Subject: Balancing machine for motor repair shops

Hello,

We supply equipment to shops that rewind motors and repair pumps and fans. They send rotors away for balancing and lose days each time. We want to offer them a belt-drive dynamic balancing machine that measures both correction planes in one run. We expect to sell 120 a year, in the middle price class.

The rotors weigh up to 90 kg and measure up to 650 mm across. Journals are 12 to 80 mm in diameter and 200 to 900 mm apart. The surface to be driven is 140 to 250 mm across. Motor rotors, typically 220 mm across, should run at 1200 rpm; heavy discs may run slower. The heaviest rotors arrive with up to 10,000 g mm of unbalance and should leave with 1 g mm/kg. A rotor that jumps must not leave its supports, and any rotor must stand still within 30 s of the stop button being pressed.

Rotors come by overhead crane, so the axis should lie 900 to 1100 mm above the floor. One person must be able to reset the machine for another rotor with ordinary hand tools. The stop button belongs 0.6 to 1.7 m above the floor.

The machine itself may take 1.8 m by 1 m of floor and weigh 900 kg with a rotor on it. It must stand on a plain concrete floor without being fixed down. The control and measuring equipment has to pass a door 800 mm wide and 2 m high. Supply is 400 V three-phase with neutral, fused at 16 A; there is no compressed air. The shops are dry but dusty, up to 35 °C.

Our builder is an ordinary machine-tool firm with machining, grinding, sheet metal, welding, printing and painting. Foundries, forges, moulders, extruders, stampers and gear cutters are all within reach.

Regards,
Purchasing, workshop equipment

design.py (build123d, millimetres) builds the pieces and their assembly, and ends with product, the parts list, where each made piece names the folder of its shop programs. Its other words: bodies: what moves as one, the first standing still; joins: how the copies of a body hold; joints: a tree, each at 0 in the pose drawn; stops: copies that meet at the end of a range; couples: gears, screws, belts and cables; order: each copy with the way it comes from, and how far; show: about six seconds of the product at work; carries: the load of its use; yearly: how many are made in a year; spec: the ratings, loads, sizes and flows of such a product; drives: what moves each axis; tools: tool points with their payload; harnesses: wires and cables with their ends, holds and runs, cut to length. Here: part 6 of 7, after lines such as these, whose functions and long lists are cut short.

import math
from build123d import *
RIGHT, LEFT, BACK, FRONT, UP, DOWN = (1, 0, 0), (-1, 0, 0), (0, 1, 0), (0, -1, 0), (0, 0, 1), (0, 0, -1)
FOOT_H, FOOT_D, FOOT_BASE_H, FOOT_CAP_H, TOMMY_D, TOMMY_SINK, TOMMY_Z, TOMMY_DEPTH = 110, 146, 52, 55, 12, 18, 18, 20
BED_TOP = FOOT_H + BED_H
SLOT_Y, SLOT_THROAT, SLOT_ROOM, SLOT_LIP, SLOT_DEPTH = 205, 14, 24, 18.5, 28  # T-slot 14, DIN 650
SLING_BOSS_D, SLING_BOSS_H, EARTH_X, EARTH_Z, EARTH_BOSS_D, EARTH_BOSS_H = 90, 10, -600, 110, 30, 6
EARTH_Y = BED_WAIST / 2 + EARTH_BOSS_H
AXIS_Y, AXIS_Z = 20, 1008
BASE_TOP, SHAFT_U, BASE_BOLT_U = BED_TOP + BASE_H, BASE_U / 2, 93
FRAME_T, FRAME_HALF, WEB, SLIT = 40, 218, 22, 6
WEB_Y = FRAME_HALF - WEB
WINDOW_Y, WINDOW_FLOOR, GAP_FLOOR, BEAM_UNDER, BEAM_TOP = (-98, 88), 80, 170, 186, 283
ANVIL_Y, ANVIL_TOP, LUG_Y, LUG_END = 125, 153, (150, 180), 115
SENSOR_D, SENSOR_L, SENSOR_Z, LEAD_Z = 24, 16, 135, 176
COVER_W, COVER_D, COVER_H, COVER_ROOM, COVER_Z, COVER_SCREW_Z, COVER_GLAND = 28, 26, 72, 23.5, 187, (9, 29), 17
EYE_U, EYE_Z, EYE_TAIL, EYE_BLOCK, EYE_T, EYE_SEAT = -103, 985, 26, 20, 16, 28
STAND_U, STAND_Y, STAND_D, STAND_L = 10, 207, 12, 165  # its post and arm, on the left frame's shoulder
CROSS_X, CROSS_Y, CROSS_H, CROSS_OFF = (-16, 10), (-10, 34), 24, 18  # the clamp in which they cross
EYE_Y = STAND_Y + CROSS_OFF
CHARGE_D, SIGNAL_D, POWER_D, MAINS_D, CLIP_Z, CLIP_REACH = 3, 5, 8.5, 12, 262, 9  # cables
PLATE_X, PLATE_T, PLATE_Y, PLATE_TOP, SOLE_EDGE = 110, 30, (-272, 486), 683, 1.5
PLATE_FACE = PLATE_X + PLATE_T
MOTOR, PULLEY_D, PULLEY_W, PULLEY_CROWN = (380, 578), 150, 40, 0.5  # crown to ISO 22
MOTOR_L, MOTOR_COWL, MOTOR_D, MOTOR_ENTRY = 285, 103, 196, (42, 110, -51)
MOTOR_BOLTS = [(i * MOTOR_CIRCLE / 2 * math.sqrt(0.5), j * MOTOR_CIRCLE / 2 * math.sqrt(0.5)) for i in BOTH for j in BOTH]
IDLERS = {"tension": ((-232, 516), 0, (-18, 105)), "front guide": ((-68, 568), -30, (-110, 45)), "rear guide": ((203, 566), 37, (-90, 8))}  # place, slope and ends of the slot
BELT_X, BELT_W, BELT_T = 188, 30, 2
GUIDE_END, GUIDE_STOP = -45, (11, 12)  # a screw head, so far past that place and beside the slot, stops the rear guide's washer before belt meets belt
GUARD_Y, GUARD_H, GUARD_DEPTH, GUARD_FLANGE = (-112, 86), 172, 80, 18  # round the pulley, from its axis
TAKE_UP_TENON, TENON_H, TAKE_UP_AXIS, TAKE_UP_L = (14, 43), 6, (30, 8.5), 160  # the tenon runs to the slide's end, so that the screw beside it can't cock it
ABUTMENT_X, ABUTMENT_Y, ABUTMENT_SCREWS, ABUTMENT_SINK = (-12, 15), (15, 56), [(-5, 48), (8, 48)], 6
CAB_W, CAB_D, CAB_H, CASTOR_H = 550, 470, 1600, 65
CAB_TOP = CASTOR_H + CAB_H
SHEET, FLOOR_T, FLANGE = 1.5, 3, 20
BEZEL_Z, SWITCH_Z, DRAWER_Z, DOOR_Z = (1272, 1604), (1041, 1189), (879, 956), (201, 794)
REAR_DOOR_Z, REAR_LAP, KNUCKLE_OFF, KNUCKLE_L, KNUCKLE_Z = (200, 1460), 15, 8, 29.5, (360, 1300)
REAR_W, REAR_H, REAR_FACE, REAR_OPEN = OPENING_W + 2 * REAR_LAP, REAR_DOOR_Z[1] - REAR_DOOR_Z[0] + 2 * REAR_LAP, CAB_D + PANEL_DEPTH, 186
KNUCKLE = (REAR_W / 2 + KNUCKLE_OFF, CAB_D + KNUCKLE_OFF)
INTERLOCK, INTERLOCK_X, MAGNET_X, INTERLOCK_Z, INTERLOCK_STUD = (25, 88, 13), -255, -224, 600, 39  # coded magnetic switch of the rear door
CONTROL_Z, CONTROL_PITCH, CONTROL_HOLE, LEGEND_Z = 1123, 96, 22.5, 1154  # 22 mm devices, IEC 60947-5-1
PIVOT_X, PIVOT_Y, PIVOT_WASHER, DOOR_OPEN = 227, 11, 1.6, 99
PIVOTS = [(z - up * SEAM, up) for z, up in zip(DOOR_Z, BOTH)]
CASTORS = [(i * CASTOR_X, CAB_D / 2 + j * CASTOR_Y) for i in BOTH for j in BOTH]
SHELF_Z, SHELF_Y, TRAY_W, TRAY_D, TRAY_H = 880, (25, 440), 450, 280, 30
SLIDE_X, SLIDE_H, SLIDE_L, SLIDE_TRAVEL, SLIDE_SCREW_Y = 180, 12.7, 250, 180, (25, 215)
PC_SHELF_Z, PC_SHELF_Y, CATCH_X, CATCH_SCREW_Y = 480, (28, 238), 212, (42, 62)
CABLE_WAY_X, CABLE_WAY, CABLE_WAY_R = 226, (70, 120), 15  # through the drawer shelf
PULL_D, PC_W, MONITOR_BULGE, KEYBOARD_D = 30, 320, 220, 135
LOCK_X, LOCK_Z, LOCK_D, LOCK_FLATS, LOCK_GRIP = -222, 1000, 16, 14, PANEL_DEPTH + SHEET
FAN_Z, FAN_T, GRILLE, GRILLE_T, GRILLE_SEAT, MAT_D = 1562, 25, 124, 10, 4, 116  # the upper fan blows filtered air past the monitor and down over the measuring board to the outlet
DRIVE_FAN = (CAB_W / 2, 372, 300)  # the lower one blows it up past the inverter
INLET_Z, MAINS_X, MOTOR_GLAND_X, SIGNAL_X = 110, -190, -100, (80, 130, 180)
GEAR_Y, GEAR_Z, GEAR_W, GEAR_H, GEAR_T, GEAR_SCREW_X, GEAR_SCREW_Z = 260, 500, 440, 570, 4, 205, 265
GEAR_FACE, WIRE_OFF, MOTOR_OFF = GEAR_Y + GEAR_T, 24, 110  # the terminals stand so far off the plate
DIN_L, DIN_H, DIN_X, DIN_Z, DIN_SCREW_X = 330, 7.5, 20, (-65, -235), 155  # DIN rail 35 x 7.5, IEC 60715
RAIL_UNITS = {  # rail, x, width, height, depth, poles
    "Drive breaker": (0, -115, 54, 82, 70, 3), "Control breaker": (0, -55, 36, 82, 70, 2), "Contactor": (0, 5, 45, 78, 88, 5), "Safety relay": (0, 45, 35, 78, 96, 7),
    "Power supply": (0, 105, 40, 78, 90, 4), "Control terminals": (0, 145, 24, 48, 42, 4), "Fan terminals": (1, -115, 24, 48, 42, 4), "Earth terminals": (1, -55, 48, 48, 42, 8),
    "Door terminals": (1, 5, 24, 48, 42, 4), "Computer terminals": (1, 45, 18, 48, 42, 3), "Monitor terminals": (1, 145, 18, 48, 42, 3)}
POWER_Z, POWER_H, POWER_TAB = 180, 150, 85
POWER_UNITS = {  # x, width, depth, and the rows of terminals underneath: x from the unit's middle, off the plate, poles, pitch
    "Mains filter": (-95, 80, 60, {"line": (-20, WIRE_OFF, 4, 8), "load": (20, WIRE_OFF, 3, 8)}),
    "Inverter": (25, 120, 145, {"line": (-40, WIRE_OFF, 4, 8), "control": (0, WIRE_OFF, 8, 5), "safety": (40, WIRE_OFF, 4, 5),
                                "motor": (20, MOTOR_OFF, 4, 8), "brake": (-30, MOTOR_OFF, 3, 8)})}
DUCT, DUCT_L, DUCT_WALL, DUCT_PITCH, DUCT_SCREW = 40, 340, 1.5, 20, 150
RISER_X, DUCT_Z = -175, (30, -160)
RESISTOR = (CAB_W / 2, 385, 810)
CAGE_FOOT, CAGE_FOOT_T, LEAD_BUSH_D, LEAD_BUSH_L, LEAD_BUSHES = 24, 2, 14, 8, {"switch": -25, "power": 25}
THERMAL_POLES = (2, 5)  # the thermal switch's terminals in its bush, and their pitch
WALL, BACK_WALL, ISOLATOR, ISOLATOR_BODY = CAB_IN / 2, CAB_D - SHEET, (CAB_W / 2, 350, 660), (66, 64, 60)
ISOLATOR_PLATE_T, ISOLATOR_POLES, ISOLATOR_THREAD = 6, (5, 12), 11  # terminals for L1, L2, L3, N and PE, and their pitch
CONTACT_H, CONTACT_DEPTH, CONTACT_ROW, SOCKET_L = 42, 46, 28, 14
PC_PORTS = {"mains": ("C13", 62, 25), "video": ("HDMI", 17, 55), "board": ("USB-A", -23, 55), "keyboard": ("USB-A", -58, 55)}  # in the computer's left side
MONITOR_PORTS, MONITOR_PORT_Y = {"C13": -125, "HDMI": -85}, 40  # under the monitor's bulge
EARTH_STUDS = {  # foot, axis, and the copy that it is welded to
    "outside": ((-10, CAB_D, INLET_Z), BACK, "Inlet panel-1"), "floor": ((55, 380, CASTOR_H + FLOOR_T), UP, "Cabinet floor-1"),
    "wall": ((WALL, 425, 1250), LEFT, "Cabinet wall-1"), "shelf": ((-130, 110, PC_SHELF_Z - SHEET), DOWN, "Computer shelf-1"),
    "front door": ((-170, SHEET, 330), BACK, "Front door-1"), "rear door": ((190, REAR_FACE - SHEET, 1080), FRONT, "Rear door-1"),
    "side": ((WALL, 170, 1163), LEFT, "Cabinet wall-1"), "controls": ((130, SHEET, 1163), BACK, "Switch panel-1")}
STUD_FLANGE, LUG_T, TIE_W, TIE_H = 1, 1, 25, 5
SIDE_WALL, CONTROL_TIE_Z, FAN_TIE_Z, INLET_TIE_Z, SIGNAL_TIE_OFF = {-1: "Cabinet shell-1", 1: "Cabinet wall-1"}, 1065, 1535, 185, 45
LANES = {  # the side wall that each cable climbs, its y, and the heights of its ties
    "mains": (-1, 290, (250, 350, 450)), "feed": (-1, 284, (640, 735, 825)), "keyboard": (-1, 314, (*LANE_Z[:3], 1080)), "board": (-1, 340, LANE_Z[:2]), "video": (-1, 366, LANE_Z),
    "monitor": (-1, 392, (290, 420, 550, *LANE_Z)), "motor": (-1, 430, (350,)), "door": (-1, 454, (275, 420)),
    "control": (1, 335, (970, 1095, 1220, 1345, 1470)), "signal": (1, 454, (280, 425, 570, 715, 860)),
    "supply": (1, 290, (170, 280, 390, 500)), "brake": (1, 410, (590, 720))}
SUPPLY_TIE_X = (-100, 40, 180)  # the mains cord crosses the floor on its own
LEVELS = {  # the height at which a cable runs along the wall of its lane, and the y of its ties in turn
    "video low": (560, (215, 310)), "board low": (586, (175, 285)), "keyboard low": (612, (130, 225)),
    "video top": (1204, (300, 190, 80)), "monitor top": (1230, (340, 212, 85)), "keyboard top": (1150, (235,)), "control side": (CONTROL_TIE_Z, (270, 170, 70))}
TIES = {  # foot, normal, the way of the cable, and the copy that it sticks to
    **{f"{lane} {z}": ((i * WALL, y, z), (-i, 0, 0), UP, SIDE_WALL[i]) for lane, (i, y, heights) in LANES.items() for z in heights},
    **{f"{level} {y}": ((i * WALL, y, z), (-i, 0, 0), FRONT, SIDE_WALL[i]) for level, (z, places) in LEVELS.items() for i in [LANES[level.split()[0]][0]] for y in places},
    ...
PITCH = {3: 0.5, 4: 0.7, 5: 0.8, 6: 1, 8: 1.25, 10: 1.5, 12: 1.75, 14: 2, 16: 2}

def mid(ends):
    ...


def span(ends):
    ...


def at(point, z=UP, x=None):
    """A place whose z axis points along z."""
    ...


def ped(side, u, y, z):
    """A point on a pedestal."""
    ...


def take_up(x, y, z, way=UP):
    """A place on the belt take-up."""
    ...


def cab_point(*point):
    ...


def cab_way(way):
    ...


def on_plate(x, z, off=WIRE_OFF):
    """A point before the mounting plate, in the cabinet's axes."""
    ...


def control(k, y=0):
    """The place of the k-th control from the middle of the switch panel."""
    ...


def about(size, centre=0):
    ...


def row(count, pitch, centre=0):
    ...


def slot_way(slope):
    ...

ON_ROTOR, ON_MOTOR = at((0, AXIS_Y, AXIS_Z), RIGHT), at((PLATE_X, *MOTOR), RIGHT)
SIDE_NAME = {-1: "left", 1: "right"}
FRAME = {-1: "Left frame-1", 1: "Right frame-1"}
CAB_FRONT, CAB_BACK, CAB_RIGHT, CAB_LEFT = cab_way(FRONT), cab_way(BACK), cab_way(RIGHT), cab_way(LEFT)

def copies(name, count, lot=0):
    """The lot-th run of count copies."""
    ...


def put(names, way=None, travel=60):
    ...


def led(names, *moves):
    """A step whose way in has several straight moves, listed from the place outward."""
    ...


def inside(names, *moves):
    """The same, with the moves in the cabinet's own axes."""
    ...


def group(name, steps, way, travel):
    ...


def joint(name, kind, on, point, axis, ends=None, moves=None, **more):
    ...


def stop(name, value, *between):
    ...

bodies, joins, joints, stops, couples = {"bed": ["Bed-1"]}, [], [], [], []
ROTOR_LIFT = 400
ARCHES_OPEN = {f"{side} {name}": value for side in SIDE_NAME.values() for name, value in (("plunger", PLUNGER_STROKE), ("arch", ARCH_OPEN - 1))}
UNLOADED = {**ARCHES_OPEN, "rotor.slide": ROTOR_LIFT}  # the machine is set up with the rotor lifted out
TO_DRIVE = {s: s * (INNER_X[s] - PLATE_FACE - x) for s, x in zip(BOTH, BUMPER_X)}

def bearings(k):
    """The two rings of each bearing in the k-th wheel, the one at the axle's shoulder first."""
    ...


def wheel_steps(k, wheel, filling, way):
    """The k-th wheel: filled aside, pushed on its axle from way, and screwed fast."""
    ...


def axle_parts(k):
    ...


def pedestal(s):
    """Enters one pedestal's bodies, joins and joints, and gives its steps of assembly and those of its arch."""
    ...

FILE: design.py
joins += [["Chain-1", bolt, "linked"] for bolt in copies("Chain bolt", 2)]
(left_steps, left_arch_steps), (right_steps, right_arch_steps) = pedestal(-1), pedestal(1)

EYE_DOWN, EYE_IN = BASE_TOP + BEAM_TOP + CROSS_H / 2 - EYE_Z, EYE_U + EYE_SEAT - STAND_U + CROSS_X[1]
bodies["photocell clamp"] = ["Photocell clamp-1", *copies("Thumb screw", 2)]
bodies["photocell arm"] = ["Photocell rod-2", "Photocell holder-1", "Photocell-1", *copies("Photocell nut", 2)]
joints += [joint("photocell clamp", "slide", "left pedestal", ped(-1, STAND_U, STAND_Y, EYE_Z), UP, (EYE_DOWN, EYE_DOWN + STAND_L - CROSS_H), holds_by=["Thumb screw-1", "Photocell rod-1"], comes_out=True),
           joint("photocell arm", "slide", "photocell clamp", ped(-1, STAND_U, EYE_Y, EYE_Z), RIGHT, (EYE_IN, EYE_IN + STAND_L - span(CROSS_X)), holds_by=["Thumb screw-2", "Photocell rod-2"], comes_out=True)]
stops += [stop("photocell clamp", EYE_DOWN, "Photocell clamp-1", FRAME[-1]), stop("photocell arm", EYE_IN, "Photocell holder-1", "Photocell clamp-1")]
left_steps += [put("Photocell clamp-1", UP), put("Thumb screw-1", LEFT, 20),
               *group("photocell arm", [put("Photocell holder-1"), put("Photocell rod-2", LEFT), put("Photocell-1", BACK), put("Photocell nut-1", FRONT, 25), put("Photocell nut-2", BACK, 25)], RIGHT, 100),
               put("Thumb screw-2", BACK, 20)]

# Belt drive and rotor
DRIVE_FEET = ["Front drive foot-1", "Rear drive foot-1"]
DRIVE_TRAVEL = (-TO_DRIVE[-1], TO_DRIVE[1])
bodies["drive"] = ["Drive plate-1", *DRIVE_FEET, *copies("Drive bolt", 2), "Slot block-5", "Guide block-1", "Drive skid-1", *copies("Skid screw", 2), "Guide stop screw-1",
                   "Motor case-1", "Motor gland-1", *copies("Motor washer", 4), *copies("Motor bolt", 4),
                   "Take-up abutment-1", *copies("Abutment screw", 2), "Belt-1", "Pulley guard-1", *copies("Guard lock washer", 4), *copies("Guard screw", 4)]

bodies["take-up screw"] = ["Take-up screw-1"]
bodies["motor"] = ["Motor shaft-1", "Motor key-1", "Drive pulley-1", "Pulley washer-1", "Pulley lock washer-1", "Pulley screw-1"]
bodies["rotor"] = ["Rotor shaft-1", "Rotor core-1", "Rotor disc-1"]
joins += [[foot, "Drive plate-1", "weld"] for foot in DRIVE_FEET]  # fillet welds
joins += [["Rotor shaft-1", hub, "press"] for hub in bodies["rotor"][1:]]  # shrunk on
joints += [joint("drive shift", "slide", "bed", (PLATE_FACE, -SLOT_Y, BED_TOP), RIGHT, DRIVE_TRAVEL, "drive", holds_by=["Slot block-5", "Bed-1"], after=UNLOADED),
           joint("motor", "hinge", "drive", (PLATE_X, *MOTOR), RIGHT),
           joint("take-up screw", "hinge", "drive", tuple(take_up(mid(ABUTMENT_X), *TAKE_UP_AXIS).position), BACK),
           # The rotor lies on the rollers of both carriages
           joint("rotor", "turn-slide", "right carriage", (BELT_X, AXIS_Y, AXIS_Z), UP, {"slide": (0, ROTOR_LIFT)}, about=RIGHT, comes_out=True, lifts_off=True, after=ARCHES_OPEN)]
couples.insert(0, {"follows": "motor", "drive": "rotor.turn", "between": ["Drive pulley-1", "Rotor core-1"], "belt": "Belt-1"})
couples.append({"follows": "take-up screw", "drive": "tension axle", "ratio": -360 / PITCH[10], "between": ["Take-up screw-1", "Take-up slide-1"]})
idler_steps = [*group("take-up", [put("Take-up slide-1"), put("Take-up screw-1", FRONT, TAKE_UP_L)], LEFT, 30), put("Take-up abutment-1", LEFT),
               put(copies("Abutment screw", 2), LEFT), put(copies("Idler axle", 3), RIGHT), put(copies("Idler washer", 2), LEFT, 25), put(copies("Idler nut", 3), LEFT, 25)]
for k, (name, (place, slope, ends)) in enumerate(IDLERS.items()):
    wheel, axle, spacer, clip, clamp_nut = [f"{piece}-{k + 1}" for piece in ("Idler", "Idler axle", "Idler spacer", "Idler circlip", "Idler nut")]
    under_nut = "Take-up slide-1" if name == "tension" else f"Idler washer-{k}"
    bodies[f"{name} axle"] = [axle, spacer, under_nut, clamp_nut, *axle_parts(4 + k)]
    bodies[f"{name} idler"] = [wheel, clip, *copies("Bearing outer ring", 2, 4 + k)]
    joins += [[ring, wheel, "press"] for ring in copies("Bearing outer ring", 2, 4 + k)]
    start, *start_stop = (GUIDE_END, under_nut, "Guide stop screw-1") if name == "rear guide" else (ends[0], axle, "Drive plate-1")
    joints += [joint(f"{name} axle", "slide", "drive", (PLATE_FACE, *place), slot_way(slope), (start, ends[1]), holds_by=[axle, "Drive plate-1"]),
               joint(f"{name} idler", "hinge", f"{name} axle", (BELT_X, *place), RIGHT)]
    stops += [stop(f"{name} axle", start, *start_stop), stop(f"{name} axle", ends[1], under_nut if name == "tension" else axle, "Drive plate-1")]
    couples.append({"follows": f"{name} idler", "drive": "motor", "between": [wheel, "Drive pulley-1"], "belt": "Belt-1", "crossed": name != "tension"})
    idler_steps += wheel_steps(4 + k, wheel, [put(part, LEFT) for part in (bearings(4 + k)[1], spacer, bearings(4 + k)[0], clip)], RIGHT)
drive_steps = [*group("drive", [
    put("Drive plate-1"), put(DRIVE_FEET, RIGHT), put("Drive skid-1", DOWN), put(copies("Skid screw", 2), UP), put("Guide stop screw-1", LEFT),
    put(["Motor case-1", "Motor shaft-1"], LEFT, 80), put("Motor gland-1", BACK),
    *[led(copy, (-26, 0, 0), (0, a, b)) for name in ("Motor washer", "Motor bolt") for copy, (a, b) in zip(copies(name, 4), MOTOR_BOLTS)],
    put("Motor key-1", BACK, 10), *[put(copy, RIGHT) for copy in bodies["motor"][2:]], *idler_steps], UP, 100),
    put(copies("Drive bolt", 2), UP, 42)]
# The endless belt is hung over the rotor before that is lowered, and then laid round the idlers and the pulley
rotor_steps = [*group("rotor", [put("Rotor shaft-1"), put("Rotor core-1", RIGHT, 500), put("Rotor disc-1", RIGHT)], UP, 300), {"put": ["Belt-1"], "in_place": "threaded"},
               led("Pulley guard-1", (GUARD_DEPTH, 0, 0), (0, 250, 0)), *[led(copies(name, 4), (30, 0, 0), (0, 200, 0)) for name in ("Guard lock washer", "Guard screw")]]


# Cabinet
def reached(copy, foot, normal, carrier):
    """A small part comes through the nearer door opening, unless it sits outside or its carrier is still on the bench."""
    if carrier in ("Mounting plate-1", "Drawer tray-1", "Switch panel-1", "Front door-1", "Rear door-1") or foot[1] == CAB_D:
        return put(copy, cab_way(normal), 15)
    lift = Vector(normal) * (75 if normal[0] else 45)
    _, y, z = Vector(foot) + lift
    rise = min(max(z, REAR_DOOR_Z[0] + 30), REAR_DOOR_Z[1] - 30) - z
    return inside(copy, tuple(lift), *[(0, 0, rise)] * bool(rise), (0, -300 if y < GEAR_Y and z < SHELF_Z else 500, 0))


def mounts(*carriers):
    """The steps that stick the tie mounts on these copies."""
    return [reached(f"Tie mount-{k}", foot, normal, carrier) for k, (foot, normal, _, carrier) in enumerate(TIES.values(), 1) if carrier in carriers]


def earth(kind, place):
    return f"Earth {kind}-{list(EARTH_STUDS).index(place) + 1}"


def earthing(kinds, *places):
    return [reached(earth(kind, place), *EARTH_STUDS[place]) for place in places for kind in kinds]


EARTH_PARTS, FIXED_STUDS = ("stud", "lock washer", "nut"), ("outside", "floor", "wall", "shelf", "side")
DOOR_TUBES, DOOR_STUDS = [*copies("Door rail", 2), *copies("Door stile", 2)], [*copies("Filter stud", 4), *copies("Magnet stud", 2)]
DOOR_FITTINGS = [["Door seal-1", *copies("Door sleeve", 6)], ["Filter mat-1"], ["Filter frame-1", "Door magnet-1"], [*copies("Filter nut", 4), *copies("Magnet nut", 2)]]
bodies.update({
    "front door": ["Front door-1", *[earth(kind, "front door") for kind in EARTH_PARTS]],
    "rear door": ["Rear door-1", *[earth(kind, "rear door") for kind in EARTH_PARTS], *DOOR_TUBES, *DOOR_STUDS, *sum(DOOR_FITTINGS, []),
                  "Lock body-1", "Lock nut-1", *copies("Door knuckle", 2)],
    "lock": ["Lock barrel-1", "Lock cam-1", "Cam screw-1"],
    "drawer": ["Drawer front-1", "Drawer tray-1", "Pull ring-1", "Pull button-1", "Pull nut-1", "Keyboard-1", *mounts("Drawer tray-1")[0]["put"], *copies("Slide inner", 2),
               *copies("Tray lock washer", 4), *copies("Tray screw", 4)],
    "start button": ["Start button-1"], "run selector": ["Selector knob-1"], "direction selector": ["Selector knob-2"], "emergency stop": ["Emergency stop button-1"],
    "speed knob": ["Potentiometer spindle-1", "Speed knob-1"], "main switch": ["Main switch knob-1"]})
joins += [
    *[[side, copy, "weld"] for side in ("Cabinet shell-1", "Cabinet wall-1")  # stitch welds, ground flush outside
      for copy in ("Cabinet roof-1", "Cabinet floor-1", "Inlet panel-1", "Fan panel-1", "Drawer shelf-1", "Computer shelf-1", "Monitor rail-1", "Bulkhead-1")],
    *[["Bulkhead-1", copy, "weld"] for copy in ("Cabinet floor-1", "Drawer shelf-1")],
    *[["Cabinet shell-1", copy, "weld"] for copy in ("Cabinet wall-1", *copies("Panel rebate", 2), *copies("Pivot block", 2))], *[[copy, "Cabinet shell-1", "press"] for copy in copies("Interlock stud", 2)],
    *[["Cabinet wall-1", copy, "weld"] for copy in copies("Frame knuckle", 2)],
    *[[copy, "Rear door-1", "weld"] for copy in (*copies("Door knuckle", 2), *DOOR_TUBES)], *[[copy, "Rear door-1", "press"] for copy in DOOR_STUDS], ["Drawer tray-1", "Drawer front-1", "weld"],
    *[["Door seal-1", tube, "glue"] for tube in DOOR_TUBES],
    *[[panel, stud, "weld"] for k, panel in enumerate(("Monitor bezel-1", "Switch panel-1")) for stud in copies("Panel stud", 4, k)],  # capacitor-discharge studs
    *[[copy, "Bulkhead-1", "press"] for copy in copies("Clinch nut", 4)], ["Slot guard-1", "Bulkhead-1", "clamp"],
    *[[copy, "Drawer shelf-1", "press"] for copy in (*copies("Board standoff", 4), *copies("Board cover stud", 2), *copies("Shield stud", 4))],
    *[[copy, "Switch panel-1", "glue"] for copy in copies("Legend holder", 5)], ["Nameplate-1", "Cabinet shell-1", "glue"],
    *[[f"{name}-1", f"DIN rail-{rail + 1}", "clamp"] for name, (rail, *_) in RAIL_UNITS.items()],
    *[[*pair, "clamp"] for pair in zip(copies("Duct cover", 3), [*copies("Cross duct", 2), "Riser duct-1"])], *[[copy, "Drawer shelf-1", "clamp"] for copy in copies("Edge guard", 2)],
    *[[tie[3], f"Tie mount-{k}", "glue"] for k, tie in enumerate(TIES.values(), 1)], *[[stud[2], earth("stud", place), "weld"] for place, stud in EARTH_STUDS.items()],
    ["Speed knob-1", "Potentiometer spindle-1", "press"], ["Keyboard-1", "Drawer tray-1", "rests"]]
joints += [
    joint("front door", "hinge", "bed", cab_point(-PIVOT_X, PIVOT_Y, mid(DOOR_Z)), DOWN, (0, DOOR_OPEN), holds_by="hand"),  # a push past 0 frees its catch
    joint("rear door", "hinge", "bed", cab_point(*KNUCKLE, mid(KNUCKLE_Z)), DOWN, (0, REAR_OPEN), holds_by="hand", after={"lock": 90}),
    joint("lock", "hinge", "rear door", cab_point(LOCK_X, REAR_FACE, LOCK_Z), CAB_FRONT, (0, 90), holds_by=["Lock barrel-1", "Lock body-1"]),
    joint("drawer", "slide", "bed", cab_point(0, TRAY_D / 2, SHELF_Z), CAB_FRONT, (0, SLIDE_TRAVEL)),
    *[joint(name, "slide", "bed", tuple(control(k).position), CAB_BACK, (0, 4)) for name, k in (("start button", -2), ("emergency stop", 2))],
    *[joint(name, "hinge", "bed", tuple(control(k).position), CAB_BACK, about(turn)) for name, k, turn in (("run selector", -1, 90), ("speed knob", 0, 270), ("direction selector", 1, 90))],
    joint("main switch", "hinge", "bed", cab_point(*ISOLATOR), CAB_RIGHT, (0, 90))]
stops += [stop("front door", 0, "Front door-1", "Door catch-1"), stop("front door", DOOR_OPEN, "Front door-1", "Cabinet shell-1"),
          *[stop("rear door", end, "Rear door-1", "Cabinet wall-1") for end in (0, REAR_OPEN)],
          *[stop("drawer", end, "Slide inner-1", "Slide outer-1") for end in (0, SLIDE_TRAVEL)]]
cabinet_steps = group("cabinet", [
    put("Cabinet shell-1"), put(copies("Interlock stud", 2), CAB_BACK), put("Cabinet wall-1", CAB_RIGHT),
    put([*copies("Panel rebate", 2), *copies("Pivot block", 2), *copies("Frame knuckle", 2)], CAB_BACK),
    put("Computer shelf-1", DOWN, 450), *group("bulkhead", [put("Bulkhead-1"), put(copies("Clinch nut", 4), CAB_FRONT)], DOWN, 850),
    *group("shelf", [put("Drawer shelf-1"), put([*copies("Board standoff", 4), *copies("Board cover stud", 2)], DOWN), put(copies("Shield stud", 4), UP)], UP, 850), put("Monitor rail-1", UP, 320),
    put("Cabinet floor-1", DOWN), put("Cabinet roof-1", UP), put(["Inlet panel-1", "Fan panel-1"], CAB_BACK), *earthing(EARTH_PARTS[:1], *FIXED_STUDS),
    *[inside(names, (0, -40, 0), (80, 0, 0), (0, 120, 0)) for names in ("Door interlock-1", copies("Interlock nut", 2))],
    *[put([f"Castor fork-{k}", f"Castor wheel-{k}"], DOWN) for k in range(1, 5)], put("Nameplate-1", CAB_FRONT),
    *[inside(copy, (0, 0, 30), (-x / 4, 0, 280), (0, y - CAB_D / 2, 0)) for copy, (x, y) in zip(copies("Castor nut", 4), CASTORS)],
    put(["Mains gland-1", "Motor gland-2", *copies("Signal socket", 3)], CAB_BACK), inside([*copies("Inlet nut", 2), *copies("Socket nut", 3)], (0, -30, 0), (0, 0, 200), (0, 90, 0)),
    inside("Fan-1", (0, -10, 0), (0, 0, -200), (0, 90, 0)), put(["Fan grille-1", "Fan filter mat-1"], CAB_BACK), put(copies("Fan screw", 4), CAB_BACK),
    inside(copies("Fan nut", 4), (0, -20, 0), (0, 0, -200), (0, 110, 0)),
    inside("Fan-2", (-70, 0, 0), (0, 200, 0)), put(["Fan grille-2", "Fan filter mat-2"], CAB_RIGHT), put(copies("Fan screw", 4, 1), CAB_RIGHT), inside(copies("Fan nut", 4, 1), (-40, 0, 0), (0, 200, 0)),
    *[inside(names, (0, 0, -40), (0, 250, 0)) for names in (copies("Shield sleeve", 4), "Heat shield-1", copies("Shield nut", 4))],
    put(copies("Edge guard", 2), UP, 20), inside("Slot guard-1", (-8, 0, 0), (0, 40, 0), (80, 0, 0), (0, 250, 0)),
    *mounts("Cabinet shell-1", "Cabinet wall-1", "Cabinet floor-1", "Inlet panel-1", "Fan panel-1", "Drawer shelf-1"),
    *group("drawer", [put("Drawer tray-1"), put("Drawer front-1", CAB_FRONT), put(["Pull ring-1", "Pull button-1"], CAB_FRONT), put("Pull nut-1", CAB_BACK, 20), *mounts("Drawer tray-1"),
                      *[put([f"Slide outer-{k}", f"Slide inner-{k}"], DOWN) for k in (1, 2)], put(copies("Tray lock washer", 4), UP), put(copies("Tray screw", 4), UP), put("Keyboard-1", UP)], CAB_FRONT, 320),
    inside(copies("Slide screw", 4), (0, 0, -12), (0, -15, 0), (0, 0, -120), (0, -300, 0)),
    put(["Computer-1", "Door catch-1"], CAB_FRONT, 260), put([*copies("Computer screw", 4), *copies("Catch screw", 2)], DOWN),
    *group("switchgear", [put("Mounting plate-1"), put(["Inverter-1", "Mains filter-1", *copies("DIN rail", 2), *copies("Cross duct", 2)], CAB_BACK), put("Riser duct-1", CAB_BACK),
                          put([*copies("Unit screw", 4), *copies("Rail screw", 4), *copies("Duct screw", 6)], CAB_BACK), *mounts("Mounting plate-1"),
                          *[put(f"{name}-1", CAB_LEFT, 380) for name in RAIL_UNITS]], CAB_BACK, 300),
    put(copies("Plate lock washer", 4), CAB_BACK), put(copies("Plate screw", 4), CAB_BACK),
    put(["Main switch plate-1", "Main switch knob-1"], CAB_RIGHT), put("Main switch-1", CAB_LEFT), put(copies("Main switch screw", 4), CAB_RIGHT),
    put("Braking resistor-1", CAB_RIGHT), put(copies("Resistor lock washer", 4), CAB_RIGHT, 130), put(copies("Resistor screw", 4), CAB_RIGHT, 130),
    inside(copies("Resistor nut", 4), (-60, 0, 0), (0, 200, 0)),
    put("Measuring board-1", UP), put(copies("Board screw", 4), UP),
    put(["Monitor-1", "Monitor screen-1"], CAB_FRONT, 100), inside(copies("Monitor screw", 4), (0, 60, 0), (0, 420, -100)),
    *group("bezel", [put("Monitor bezel-1"), put(copies("Panel stud", 4), CAB_BACK), put(copies("Panel sleeve", 4), CAB_BACK)], CAB_FRONT, 60),
    *group("controls", [put("Switch panel-1"), put(copies("Panel stud", 4, 1), CAB_BACK), put(copies("Panel sleeve", 4, 1), CAB_BACK), *mounts("Switch panel-1"),
                        *earthing(EARTH_PARTS, "controls"), put(["Start collar-1", "Start button-1"], CAB_FRONT),
                        *[put([f"Selector collar-{k}", f"Selector knob-{k}"], CAB_FRONT) for k in (1, 2)], put(["Emergency stop collar-1", "Emergency stop button-1"], CAB_FRONT),
                        put([*copies("Contact block", 2), "Run contact block-1", "Stop contact block-1"], CAB_BACK),
                        put(["Potentiometer-1", "Potentiometer spindle-1"], CAB_BACK), put("Potentiometer nut-1", CAB_FRONT), put("Speed knob-1", CAB_FRONT),
                        *[put([f"Legend holder-{k}", f"Legend card-{k}"], CAB_FRONT) for k in range(1, 6)]], CAB_FRONT, 100),
    put(copies("Panel nut", 8), CAB_BACK, 20), put(copies("Duct cover", 2), CAB_BACK), put("Duct cover-3", CAB_BACK), *earthing(EARTH_PARTS[1:], *FIXED_STUDS),
    *[inside(names, (0, 0, 80), (0, 250, 0)) for names in ("Board cover-1", copies("Board cover nut", 2))],
    put(copies("Pivot washer", 2), CAB_FRONT), *group("front door", [put("Front door-1"), *earthing(EARTH_PARTS, "front door")], CAB_FRONT, 60),
    *[inside(copy, (0, 0, -40 * up), (20, 4, 0), (0, 0, PC_SHELF_Z + 50 - z + 40 * up), (0, 20, 0), (PIVOT_X - WALL - 11, 0, 0), (0, 270, 0), (35, 0, 0), (0, 250, 0))
      for copy, (z, up) in zip(copies("Pivot screw", 2), PIVOTS)]], FRONT, 300)
door_steps = [{"group": "rear door", "steps": [
    put("Rear door-1"), put(copies("Door knuckle", 2), CAB_RIGHT), *[put(copies(name, 2), CAB_FRONT) for name in ("Door rail", "Door stile")],
    *earthing(EARTH_PARTS, "rear door"), put(DOOR_STUDS, CAB_BACK), *[put(names, CAB_FRONT) for names in DOOR_FITTINGS],
    put(["Lock body-1", "Lock barrel-1"], CAB_BACK), *[put(copy, CAB_FRONT) for copy in ("Lock nut-1", "Lock cam-1", "Cam screw-1")]]},
    inside("@rear door", (0, 0, 18), (0, 60, 0)), put(copies("Door pin", 2), UP)]

# Wiring
# Supply: 3 x 400 V + N + PE, 4 A, fused at 16 A. The mains cord runs in its sheath from the gland straight to the main switch's shrouded
#   terminals, on ties of its own, so that nothing in the ducts or on the rails is live once that is off.
#   400 V, breaker C10: contactor, filter, inverter, screened motor cable through two earthing glands, motor (1.5 kW, 3.5 A);
#     from the inverter's chopper by twisted silicone leads to the braking resistor outside (3 A while it brakes).
#   230 V, breaker C6: computer (60 W) and monitor (20 W) by their terminals and cords, and the 24 V supply (60 W).
#   Stop category 0: the resistor's thermal switch and the rear door's first contact lie in the 24 V feed of the contactor's coil, the inverter's
#     safe-torque-off input and the safety relay. Either cuts the mains at once; the rotor coasts, and the relay must be set anew.
#   Safety relay: both channels pass the emergency stop and the measuring board's trip relay, the second also the rear door's other contact.
#     The start button sets it through the contactor's mirror contact and the run selector's NC contact, so only while that is off: a reset starts nothing.
#   Stop category 1: one instant contact opens the inverter's quick-stop input, which overrides RUN and brakes at the torque limit. The other leaves
#     the coil to the inverter's running relay, so that the contactor drops at standstill; the delayed contact drops it after 30 s whatever happens.
#     From 1500 rpm the rotor shown stands in 5 s, and the largest for that speed (3.1 kg m2, 38 kJ) in 25 s.
#   Trip relay: it drops 5% over the permitted speed, at 80% of the force that lifts a journal off one roller (500 N at most), or with the board's supply.
#     The computer works both limits out from the rotor's data: 1500 rpm, or the lower speed from which it stops in 25 s.
#   Inverter inputs: run and direction selectors and speed potentiometer, each by a screened cable.
#   5 V by USB from the computer: keyboard and measuring board, which reads the transducers by their cables and the first two signal sockets.
#   Earth: from the earth terminals to filter, inverter and motor, braking resistor, 24 V supply and its 0 V, computer, monitor and the welded cabinet;
#     from studs on that to both doors, the switch panel and the bed. The bezel is bonded by its four welded studs on bare seats; the drawer carries only 5 V.
#   Two wires in one terminal share a twin ferrule.


def plug(socket, kind, x, **more):
    return {"on": socket, "by": kind, "at": cab_point(x, CAB_D + SOCKET_L, INLET_Z), "out": CAB_BACK, "row": CAB_RIGHT, **more}


def in_motor_gland(height):
    return tuple((ON_MOTOR * at(MOTOR_ENTRY, RIGHT) * Location((0, 0, height))).position)


def floor_way(lane, x, d):
    """Side by side on the floor, from behind the bed to the cabinet's inlet panel; the motor's lane keeps 150 from the transducers'"""
    off = 25 * lane
    return [(-1010 - off / 2, 250 + off, d / 2), (-1130 - off, 60 + off / 2, d / 2), cab_point(x + 230, CAB_D + 220 + off, d / 2),
            cab_point(x + 60, CAB_D + 200 + off, INLET_Z / 2), cab_point(x, CAB_D + 130, INLET_Z - 10)]


def transducer_cable(s, lane, length, *slack):
    n, y = 1 + (s > 0), FRAME_HALF + COVER_GLAND

    def on_frame(y, z):
        return ped(s, FRAME_T / 2, y, BASE_TOP + z)

    return {"name": f"{SIDE_NAME[s].title()} transducer cable",  # sealed into the transducer, and screened from its case to the plug
            "ends": {"sensor": {"on": f"Force transducer-{n}", "by": "mould", "at": on_frame(ANVIL_Y + SENSOR_L / 2, SENSOR_Z + SENSOR_D / 2 + 3), "out": UP},
                     "plug": plug(f"Signal socket-{n}", "M12 4", SIGNAL_X[n - 1], keyed="coloured ring", fitted_in_place=True)},
            "holds": {"gland": {"by": f"Sensor gland-{n}", "at": on_frame(y, COVER_Z - COVER_H / 2 - 14), "along": DOWN}},
            "runs": [["sensor", 155, *[on_frame(hole, LEAD_Z) for hole in (*LUG_Y, WEB_Y, FRAME_HALF)], "gland", length, on_frame(y + 20, 0), *slack, *floor_way(lane, SIGNAL_X[n - 1], CHARGE_D), "plug"]],
            "cables": [{"kind": "2x0.08 screened low-noise cable", "d": CHARGE_D, "from": "sensor", "to": "plug", "cores": [[f"Q{n}", "1", "4", "white"], ["GND", "2", "3", "brown"]]}]}


def end(copy, by, point, out, pins=RIGHT, **more):
    """An end in the cabinet's axes; pins: the way from pin 1 onward."""
    return {"on": copy, "by": by, "at": cab_point(*point), "out": cab_way(out), "row": cab_way(pins), **more}


def terminal_row(copy, middle, out, poles, pitch, along=LEFT, by="ferrule"):
    return {**end(copy, by, middle, out, along), "pins": {str(k): cab_point(*Vector(middle) + Vector(along) * off) for k, off in enumerate(row(poles, pitch), 1)}}


def rail_row(name, side):
    """The upper (1) or lower (-1) terminals of a device on a DIN rail."""
    rail, x, w, h, _, poles = RAIL_UNITS[name]
    return terminal_row(f"{name}-1", on_plate(x, DIN_Z[rail] + side * h / 2), (0, 0, side), poles, w / poles)


def power_row(name, terminals):
    centre, off, poles, pitch = POWER_UNITS[name][3][terminals]
    return terminal_row(f"{name}-1", on_plate(POWER_UNITS[name][0] + centre, POWER_Z - POWER_H / 2, off), DOWN, poles, pitch)


def isolator_row(side):
    """The main switch's load (1) or line (-1) terminals."""
    return terminal_row("Main switch-1", (WALL - ISOLATOR_BODY[2] / 2, ISOLATOR[1], ISOLATOR[2] + side * ISOLATOR_BODY[1] / 2), (0, 0, side), *ISOLATOR_POLES, BACK)


def resistor_bush(name):
    return RESISTOR[0] - LEAD_BUSH_L, RESISTOR[1] + LEAD_BUSHES[name], RESISTOR[2]


def socket_pins(copy, x, pitch):
    return end(copy, "solder", (x, CAB_D - SOCKET_L, INLET_Z), FRONT, pitch=pitch)


def pc_port(name):
    kind, y, z = PC_PORTS[name]
    return end("Computer-1", kind, (-PC_W / 2, mid(PC_SHELF_Y) + y, PC_SHELF_Z + z), LEFT, BACK)


def monitor_port(kind):
    return end("Monitor-1", kind, (MONITOR_PORTS[kind], MONITOR_PORT_Y, mid(BEZEL_Z) - MONITOR_BULGE / 2), DOWN)


def lug(place, out):
    foot, axis, _ = EARTH_STUDS[place]
    return end(earth("stud", place), "ring M6", tuple(Vector(foot) + Vector(axis) * STUD_FLANGE), out, axis)


def ties(d, *names):
    """Cable ties round a bundle so thick, on the mounts whose names begin so."""
    return {name: {"tie": f"Tie mount-{k}", "at": cab_point(*Vector(foot) + Vector(normal) * (TIE_H + d / 2)), "along": cab_way(along)}
            for k, (name, (foot, normal, along, _)) in enumerate(TIES.items(), 1) if name.startswith(names)}


def way(*stations):
    """A run whose points are in the cabinet's axes."""
    return [cab_point(*station) if isinstance(station, tuple) else station for station in stations]


def dressed(*stations, duct=None):
    return {"via": way(*stations), "dressed": True, **({"in": duct} if duct else {})}


def in_turn(name, places):
    """The ties of a lane or level, and the lengths from each to the next."""
    return [station for before, place in zip([0, *places], places) for station in (abs(place - before) + 2, f"{name} {place}")][1:]


def climb(lane, low=0, high=CAB_TOP):
    return in_turn(lane, [z for z in LANES[lane][2] if low < z < high])


def along_wall(level):
    return in_turn(level, LEVELS[level][1])


def through_shelf(lane):
    """Up a lane that leaves the wall for the way through the drawer shelf."""
    return [*climb(lane, high=SHELF_Z), 149, (8 - CABLE_WAY_X - CABLE_WAY[0] / 2, LANES[lane][1], SHELF_Z), *climb(lane, SHELF_Z)]


def cores(*kinds):
    """(net, colour, amps) of each core of a cable that joins like pins."""
    return [[net, str(k), str(k), *rest] for k, (net, *rest) in enumerate(kinds, 1)]


def harness(name, ends, runs, holds=None, **conductors):
    """It is laid through the open back, once the panels are on."""
    return {"name": name, "after": "Panel nut-1", "ends": ends, "holds": holds or {}, "runs": runs, **conductors}


def earth_lead(name, a, b, *stations):
    return harness(name, {"a": a, "b": b}, [way("a", *stations, "b")], wires=[["PE", "a.1", "b.1", "4 mm2 flex green-yellow"]])


def panel_circuit():
    def phases(stage, source, sink, size):
        return [[f"{stage}L{k}", f"{source}.{k}", f"{sink}.{k}", f"{size} mm2 black", 4] for k in (1, 2, 3)]

    def links(kind, amps, *joints):
        return [[*link, kind, amps] for link in joints]

    return [
        *phases(1, "Main switch load", "Drive breaker top", 2.5), *phases(2, "Drive breaker bottom", "Contactor bottom", 1.5),
        *phases(3, "Contactor top", "Mains filter line", 1.5), *phases(4, "Mains filter load", "Inverter line", 1.5),
        *links("2.5 mm2 black", 0.6, ("1L1", "Drive breaker top.1", "Control breaker top.1")),
        *links("2.5 mm2 blue", 0.6, ("1N", "Main switch load.4", "Control breaker top.2")),
        *[[net, f"{source}.{k}", f"{sink}.{k}", f"1 mm2 {colour}", 0.6] for k, net, colour in ((1, "5L", "brown"), (2, "5N", "blue"))
          for source, sink in (("Control breaker bottom", "Power supply bottom"), ("Control breaker bottom", "Computer terminals top"), ("Computer terminals top", "Monitor terminals top"))],
        *[["PE", f"Earth terminals top.{k}", sink, f"{size} mm2 green-yellow"] for k, (sink, size) in enumerate((
            ("Main switch load.5", 2.5), ("Mains filter line.4", 2.5), ("Inverter line.4", 2.5),
            ("Power supply bottom.3", 1), ("Computer terminals top.3", 1), ("Monitor terminals top.3", 1)), 1)],
        ["0V", "Earth terminals top.8", "Fan terminals top.4", "1 mm2 white"], ["0V", "Control terminals bottom.4", "Fan terminals top.3", "1 mm2 white", 0.2],
        *links("0.5 mm2 red", 0.3, ("+24V", "Power supply top.2", "Control terminals bottom.1"), ("+24V", "Control terminals top.1", "Fan.1"),
               ("+24V", "Control terminals top.2", "Board.5"), ("+24V", "Control terminals bottom.2", "Fan terminals top.1")),
        *links("0.5 mm2 silicone red", 0.3, ("+24V", "Power supply top.1", "Thermal switch.1"), ("COOL", "Thermal switch.2", "Door terminals top.1")),
        *links("0.5 mm2 red", 0.3, ("SHUT", "Door terminals top.2", "Safety relay bottom.4"), ("SHUT", "Safety relay bottom.4", "Safety relay top.1"),
               ("DELAYED", "Safety relay bottom.5", "Inverter safety.3"), ("DELAYED", "Inverter safety.3", "Safety relay bottom.6"),
               ("COIL", "Safety relay bottom.7", "Contactor top.5"), ("COIL", "Contactor top.5", "Inverter safety.4"), ("COIL", "Safety relay bottom.7", "Inverter safety.1")),
        *links("0.5 mm2 violet", 0.05, ("S11", "Safety relay top.2", "Emergency stop.1"), ("STOP_1", "Emergency stop.2", "Board.1"), ("S12", "Board.2", "Safety relay top.3"),
               ("S21", "Safety relay top.4", "Emergency stop.3"), ("STOP_2", "Emergency stop.4", "Door terminals top.3"),
               ("DOOR_2", "Door terminals top.4", "Board.3"), ("S22", "Board.4", "Safety relay top.5"),
               ("S33", "Safety relay bottom.2", "Start.1"), ("START", "Start.2", "Run.3"), ("RUN_OFF", "Run.4", "Contactor top.4"), ("S34", "Contactor bottom.4", "Safety relay bottom.3"),
               ("COM", "Inverter control.7", "Safety relay top.6"), ("QUICK_STOP", "Safety relay top.7", "Inverter control.8")),
        *links("0.5 mm2 white", 0.3, ("0V", "Power supply top.3", "Contactor bottom.5"), ("0V", "Contactor bottom.5", "Safety relay bottom.1"), ("0V", "Power supply top.3", "Inverter safety.2"),
               ("0V", "Power supply top.4", "Control terminals bottom.3"), ("0V", "Control terminals top.3", "Fan.2"), ("0V", "Control terminals top.4", "Board.6"))]


def control_cables():
    """The inverter's inputs are screened, as they share a duct with its mains wires; each core is net, inverter terminal, pin and colour."""
    inputs = {"Run": [("COM", 1, 1, "brown"), ("RUN", 2, 2, "white")], "Direction": [("COM", 1, 1, "brown"), ("REVERSE", 3, 2, "white")],
              "Speed": [("+10V", 4, 3, "brown"), ("SPEED", 5, 2, "white"), ("ACM", 6, 1, "green")]}
    return [{"kind": f"{len(lines)}x0.14 screened cable", "d": 3.5, "from": "Inverter control", "to": name, "cores": [[net, str(a), str(b), colour, 0.01] for net, a, b, colour in lines]}
            for name, lines in inputs.items()]

def panel_wiring():
    """Single wires in the ducts of the mounting plate, with branches to the main switch, the resistor's thermal switch, the controls, the upper fan and the measuring board."""
    # Each row of terminals drops through a slot of the nearest cross duct: end, duct, x and z
    drops = {**{f"{name} {word}": (rail_row(name, side), rail + (side < 0), x, DIN_Z[rail] + side * h / 2)
                for name, (rail, x, _, h, *_) in RAIL_UNITS.items() for word, side in (("top", 1), ("bottom", -1)) if side > 0 or rail == 0},
             **{f"{name} {word}": (power_row(name, word), 0, x + centre, POWER_Z - POWER_H / 2)
                for name, (x, _, _, terminals) in POWER_UNITS.items() for word, (centre, off, *_) in terminals.items() if off == WIRE_OFF}}
    fork_z, over_shelf, to_panel = DUCT_Z[0] + 45, climb("control")[0], along_wall("control side")
    ends = {**{name: drop[0] for name, drop in drops.items()},
            "Main switch load": isolator_row(1), "Thermal switch": terminal_row("Braking resistor-1", resistor_bush("switch"), LEFT, *THERMAL_POLES, BACK),
            **{name: terminal_row(copy, (k * CONTROL_PITCH, SHEET + CONTACT_DEPTH - 10, CONTROL_Z - CONTACT_H / 2), DOWN, poles, CONTACT_ROW / poles) for name, copy, k, poles in (
                ("Start", "Contact block-1", -2, 2), ("Run", "Run contact block-1", -1, 4), ("Direction", "Contact block-2", 1, 2), ("Emergency stop", "Stop contact block-1", 2, 4))},
            "Speed": end("Potentiometer-1", "solder", (0, 14, CONTROL_Z - 12), DOWN, pitch=5), "Fan": end("Fan-1", "lead", (60, BACK_WALL - 7, FAN_TIE_Z), RIGHT, UP, pitch=2),
            "Board": {"board": "Measuring board-1", "ref": "J3"}}
    holds = {"fork": {"at": cab_point(*on_plate(RISER_X, fork_z)), "along": UP}, **ties(14, "riser"), **ties(3.5, "control", "fan"), **ties(6, "feed"),
             **ties(11, "loom", over_shelf, "control side"), **ties(9, "panel")}
    runs = []
    for duct, (z, corner) in enumerate(zip(DUCT_Z, (8, 4))):  # a bend is so much shorter than its corner
        places = sorted({x for _, own_duct, x, _ in drops.values() if own_duct == duct})
        holds.update({f"duct {duct} at {x}": {"at": cab_point(*on_plate(x - DUCT_PITCH, z)), "along": CAB_LEFT} for x in places})
        runs.append(dressed("fork", fork_z - z + places[0] - DUCT_PITCH - RISER_X - corner, on_plate(RISER_X, z), f"duct {duct} at {places[0]}", duct="Riser duct-1"))
        runs += [dressed(f"duct {duct} at {a}", b - a, f"duct {duct} at {b}", duct=f"Cross duct-{duct + 1}") for a, b in zip(places, places[1:])]
        runs += [dressed(f"duct {duct} at {x}", abs(level - z) + DUCT_PITCH - 14, on_plate(x, z + math.copysign(DUCT / 2, level - z)), name)
                 for name, (_, own_duct, x, level) in drops.items() if own_duct == duct]
    runs += [dressed("fork", 136, "riser", duct="Riser duct-1"), dressed("riser", 181, (175, 305, 755), (235, 350, 750), "Main switch load"),
             way("loom", 130, (235, 340, 842), (225, 360, 820), "Thermal switch"),
             {"via": way("riser", 160, (220, 285, 770), "loom", 158, (248, 328, SHELF_Z), over_shelf, 132, *to_panel, 148, (225, 32, CONTROL_TIE_Z), "panel 1"), "cover": "spiral"},
             way("panel 1", CONTROL_PITCH + 2, "panel 0", CONTROL_PITCH + 2, "panel -1", CONTROL_PITCH + 2, "panel -2"), way(to_panel[-1], 120, (220, 42, 1055), "Emergency stop"),
             *[way(f"panel {k}", 75, name) for name, k in (("Direction", 1), ("Speed", 0), ("Run", -1), ("Start", -2))],
             way(*climb("control"), 105, "fan side", 135, "fan", 115, "Fan"),
             dressed(f"duct 0 at {RAIL_UNITS['Control terminals'][1]}", 217, on_plate(225, DUCT_Z[0]), (-245, 284, 590), climb("feed")[0]),
             way(*climb("feed"), 150, (-235, 322, 875), "feed shelf", 92, "Board")]
    return harness("Panel wiring", ends, runs, holds, wires=panel_circuit(), cables=control_cables())


PHOTOCELL_CORES = [("CELL_24V", "1", "brown"), ("0V", "3", "blue"), ("MARK", "4", "black")]  # M12 pins, IEC 60947-5-2
MOTOR_CORES = cores(("U", "brown", 3.5), ("V", "black", 3.5), ("W", "grey", 3.5), ("PE", "green-yellow"))
APPLIANCE_CORD = {"kind": "3x0.75 mains cable", "d": 6, "from": "terminals", "to": "plug", "cores": cores(("5L", "brown", 0.3), ("5N", "blue", 0.3), ("PE", "green-yellow"))}

harnesses = [
    {"name": "Photocell lead",
     "ends": {"cell": {"on": "Photocell-1", "by": "mould", "at": ped(-1, EYE_U, EYE_Y + EYE_TAIL, EYE_Z), "out": BACK}, "plug": plug("Signal socket-3", "M12 4", SIGNAL_X[2], keyed="coloured ring")},
     "holds": {"clip": {"by": "Cable clip-1", "at": ped(-1, FRAME_T / 2, FRAME_HALF + SIGNAL_D / 2 + 1, BASE_TOP + CLIP_Z - CLIP_REACH), "along": LEFT}},
     "runs": [["cell", 315, (-25, 335, 945), (-55, 290, 850), "clip", 2330, (-330, 265, 790), (-505, 275, 710), (-695, 275, 535), (-792, 275, 359), (-900, 270, 100), *floor_way(0, SIGNAL_X[2], SIGNAL_D), "plug"]],
     "cables": [{"kind": "3x0.34 sensor cable", "d": SIGNAL_D, "from": "cell", "to": "plug", "cores": [[net, pin, pin, colour, 0.03] for net, pin, colour in PHOTOCELL_CORES]}]},
    transducer_cable(-1, 2, 2960, (-110, 340, 250), (-130, 440, 40), (-300, 500, 3), (-700, 420, 3)),
    transducer_cable(1, 1, 3235, (370, 330, 250), (340, 380, 40), (180, 400, 3), (-700, 380, 3)),
    {"name": "Motor cable", "after": "@cabinet",
     "ends": {"motor": {"on": "Motor case-1", "by": "mould", "at": in_motor_gland(-12), "out": BACK}, "inverter": power_row("Inverter", "motor")},
     "holds": {"gland": {"by": "Motor gland-1", "at": in_motor_gland(20), "along": BACK},
               "inlet": {"by": "Motor gland-2", "at": cab_point(MOTOR_GLAND_X, CAB_D + 10, INLET_Z), "along": CAB_FRONT}, **ties(POWER_D, "motor")},
     "runs": [["motor", 32, "gland", 3700, (60, 560, 610), (70, 610, 250), (20, 650, 40), (-150, 660, 5), (-700, 590, 5), *floor_way(8, MOTOR_GLAND_X, POWER_D), "inlet"],
              way("inlet", 425, (MOTOR_GLAND_X, 365, 135), (-190, 385, 225), *climb("motor"), 358, (-150, 400, 485), "inverter")],
     "cables": [{"kind": "4x1 screened motor cable", "d": POWER_D, "from": "motor", "to": "inverter", "cores": MOTOR_CORES}]},
    {"name": "Bed earth lead",
     "ends": {"bed": {"on": "Bed earth screw-1", "by": "ring M6", "at": (EARTH_X, EARTH_Y, FOOT_H + EARTH_Z), "out": LEFT, "row": BACK}, "stud": lug("outside", DOWN)},
     "runs": [["bed", 1795, (-720, 280, 195), (-840, 370, 90), (-950, 365, 5), *floor_way(3, EARTH_STUDS["outside"][0][0], SIGNAL_D)[:3], cab_point(30, CAB_D + 150, 3), "stud"]],
     "wires": [["PE", "bed.1", "stud.1", "4 mm2 flex green-yellow"]]},

    harness("Mains cord",
            {"switch": isolator_row(-1), "supply": {"by": "open", "at": cab_point(150, CAB_D + 560, MAINS_D / 2), "out": CAB_LEFT}},
            [way("gland", 255, (MAINS_X, 360, 95), *in_turn("supply floor", SUPPLY_TIE_X), 140, *climb("supply"), 148, "switch"),
             way("gland", 790, (-175, CAB_D + 260, 65), (-70, CAB_D + 500, MAINS_D / 2), "supply")],
            {"gland": {"by": "Mains gland-1", "at": cab_point(MAINS_X, CAB_D + 10, INLET_Z), "along": CAB_BACK}, **ties(MAINS_D, "supply")},
            cables=[{"kind": "5x2.5 mains cable", "d": MAINS_D, "from": "supply", "to": "switch",
                     "cores": cores(("L1", "brown", 4), ("L2", "black", 4), ("L3", "grey", 4), ("N", "blue", 0.6), ("PE", "green-yellow"))}]),
    panel_wiring(),
    harness("Resistor leads", {"inverter": power_row("Inverter", "brake"), "resistor": end("Braking resistor-1", "lead", resistor_bush("power"), LEFT, BACK, pitch=3.5)},
            [{"via": way("inverter", 355, (60, 380, 530), (200, 405, 520), *climb("brake"), 125, (235, 410, 785), "resistor"), "cover": "twisted"}], ties(7, "brake"),
            wires=[[net, f"inverter.{k}", f"resistor.{k}", f"1.5 mm2 silicone 1000 V {colour}", *amps]
                   for k, (net, colour, *amps) in enumerate((("DC+", "black", 3), ("BRAKE", "black", 3), ("PE", "green-yellow")), 1)]),
    harness("Drive fan leads", {"terminals": rail_row("Fan terminals", -1), "fan": end("Fan-2", "lead", (WALL - FAN_T, DRIVE_FAN[1] - 56, DRIVE_FAN[2] - 35), LEFT, UP, pitch=2)},
            [{"via": way("terminals", 190, (150, 300, 200), "fan"), "cover": "twisted"}],
            wires=[["+24V", "terminals.2", "fan.1", "0.5 mm2 red", 0.15], ["0V", "terminals.3", "fan.2", "0.5 mm2 white", 0.15]]),
    harness("Interlock cable", {"switch": end("Door interlock-1", "mould", (INTERLOCK_X, BACK_WALL - INTERLOCK[2] / 2, INTERLOCK_Z - INTERLOCK[1] / 2), DOWN), "terminals": rail_row("Door terminals", -1)},
            [way("terminals", 260, (-5, 320, 170), (-5, 400, 170), "door sill", 132, "door corner", 135, *climb("door"), 138, "switch")], ties(4.8, "door"),
            cables=[{"kind": "4x0.25 sensor cable", "d": 4.8, "from": "terminals", "to": "switch",
                     "cores": cores(("COOL", "brown", 0.3), ("SHUT", "white", 0.3), ("STOP_2", "blue", 0.05), ("DOOR_2", "black", 0.05))}]),
    harness("Signal leads",
            {**{f"socket {n}": socket_pins(f"Signal socket-{n}", x, 2.5) for n, x in enumerate(SIGNAL_X, 1)},
             **{f"board {n}": {"board": "Measuring board-1", "ref": ref, "keyed": "numbered sleeve"} for n, ref in enumerate(("J5", "J6", "J4"), 1)}},
            [*[way(f"socket {n}", 145, (x - 5, 425, INLET_Z + 40), f"signal inlet {n}") for n, x in enumerate(SIGNAL_X, 1)],
             way("signal inlet 1", 51, "signal inlet 2", 51, "signal inlet 3", 116, *climb("signal"), 128, (235, 448, 897), "signal shelf"),
             way("signal shelf", 56, "lead 1", 135, (72, 410, 935), "board 1"), way("signal shelf", 85, "lead 2", 135, (98, 332, 935), "board 2"),
             way("lead 2", 138, (98, 312, 886), "lead 3", 145, (-30, 305, 930), "board 3")],
            {**ties(7.5, "signal"), **ties(3.5, "lead", "signal inlet 1")},
            cables=[*[{"kind": "2x0.14 screened low-noise cable", "d": 3.5, "from": f"socket {n}", "to": f"board {n}", "cores": [[f"Q{n}", "4", "1", "white"], ["GND", "3", "2", "brown"]]} for n in (1, 2)],
                    {"kind": "3x0.14 sensor cable", "d": 3.5, "from": "socket 3", "to": "board 3", "cores": [[net, pin, str(k), colour, 0.03] for k, (net, pin, colour) in enumerate(PHOTOCELL_CORES, 1)]}]),
    harness("Computer cord", {"terminals": rail_row("Computer terminals", -1), "plug": pc_port("mains")},
            [way("terminals", 345, (-90, 270, 160), (-220, 272, 165), *climb("mains"), 165, (-264, 255, 503), "plug")], ties(6, "mains"), cables=[APPLIANCE_CORD]),
    harness("Monitor cord", {"terminals": rail_row("Monitor terminals", -1), "plug": monitor_port("C13")},
            [way("terminals", 280, (-160, 320, 185), (-240, 365, 205), *through_shelf("monitor"), 142, *along_wall("monitor top"), 132, "monitor front", 92, "plug")],
            ties(6, "monitor"), cables=[APPLIANCE_CORD]),
    harness("Video cable", {"computer": pc_port("video"), "monitor": monitor_port("HDMI")},
            [way("computer", 118, *along_wall("video low"), 148, *through_shelf("video"), 125, *along_wall("video top"), 138, "video front", 142, "monitor")],
            ties(6, "video"), cables=[{"kind": "HDMI cable", "d": 6, "from": "computer", "to": "monitor"}]),
    harness("Board USB cable", {"computer": pc_port("board"), "board": {"board": "Measuring board-1", "ref": "J1"}},
            [way("computer", 135, *along_wall("board low"), 122, *climb("board"), 142, (-235, 360, 885), "board shelf", 70, "board")], ties(4, "board"),
            cables=[{"kind": "USB cable", "d": 4, "from": "computer", "to": "board", "amps": 0.1}]),
    harness("Keyboard cable", {"computer": pc_port("keyboard"), "keyboard": end("Keyboard-1", "mould", (0, (TRAY_D + KEYBOARD_D) / 2, TIES["tray"][0][2] + 7), BACK)},
            [way("computer", 146, *along_wall("keyboard low"), 133, *through_shelf("keyboard"), 125, *along_wall("keyboard top"), 125, "keyboard loop", 330, (-200, 210, 950), "tray", 95, "keyboard")],
            ties(3.5, "keyboard", "tray"), cables=[{"kind": "USB cable", "d": 3.5, "from": "computer", "to": "keyboard", "amps": 0.1}]),
    earth_lead("Cabinet earth lead", rail_row("Earth terminals", -1), lug("floor", FRONT), 225, (55, 300, 120)),
    earth_lead("Switch panel earth lead", lug("side", FRONT), lug("controls", RIGHT), 245, (235, 60, 1163)),
    earth_lead("Front door earth lead", lug("shelf", FRONT), lug("front door", UP), 250, (-120, 60, 400)),
    earth_lead("Rear door earth lead", lug("wall", DOWN), lug("rear door", UP), 265, (200, 410, 1130))]
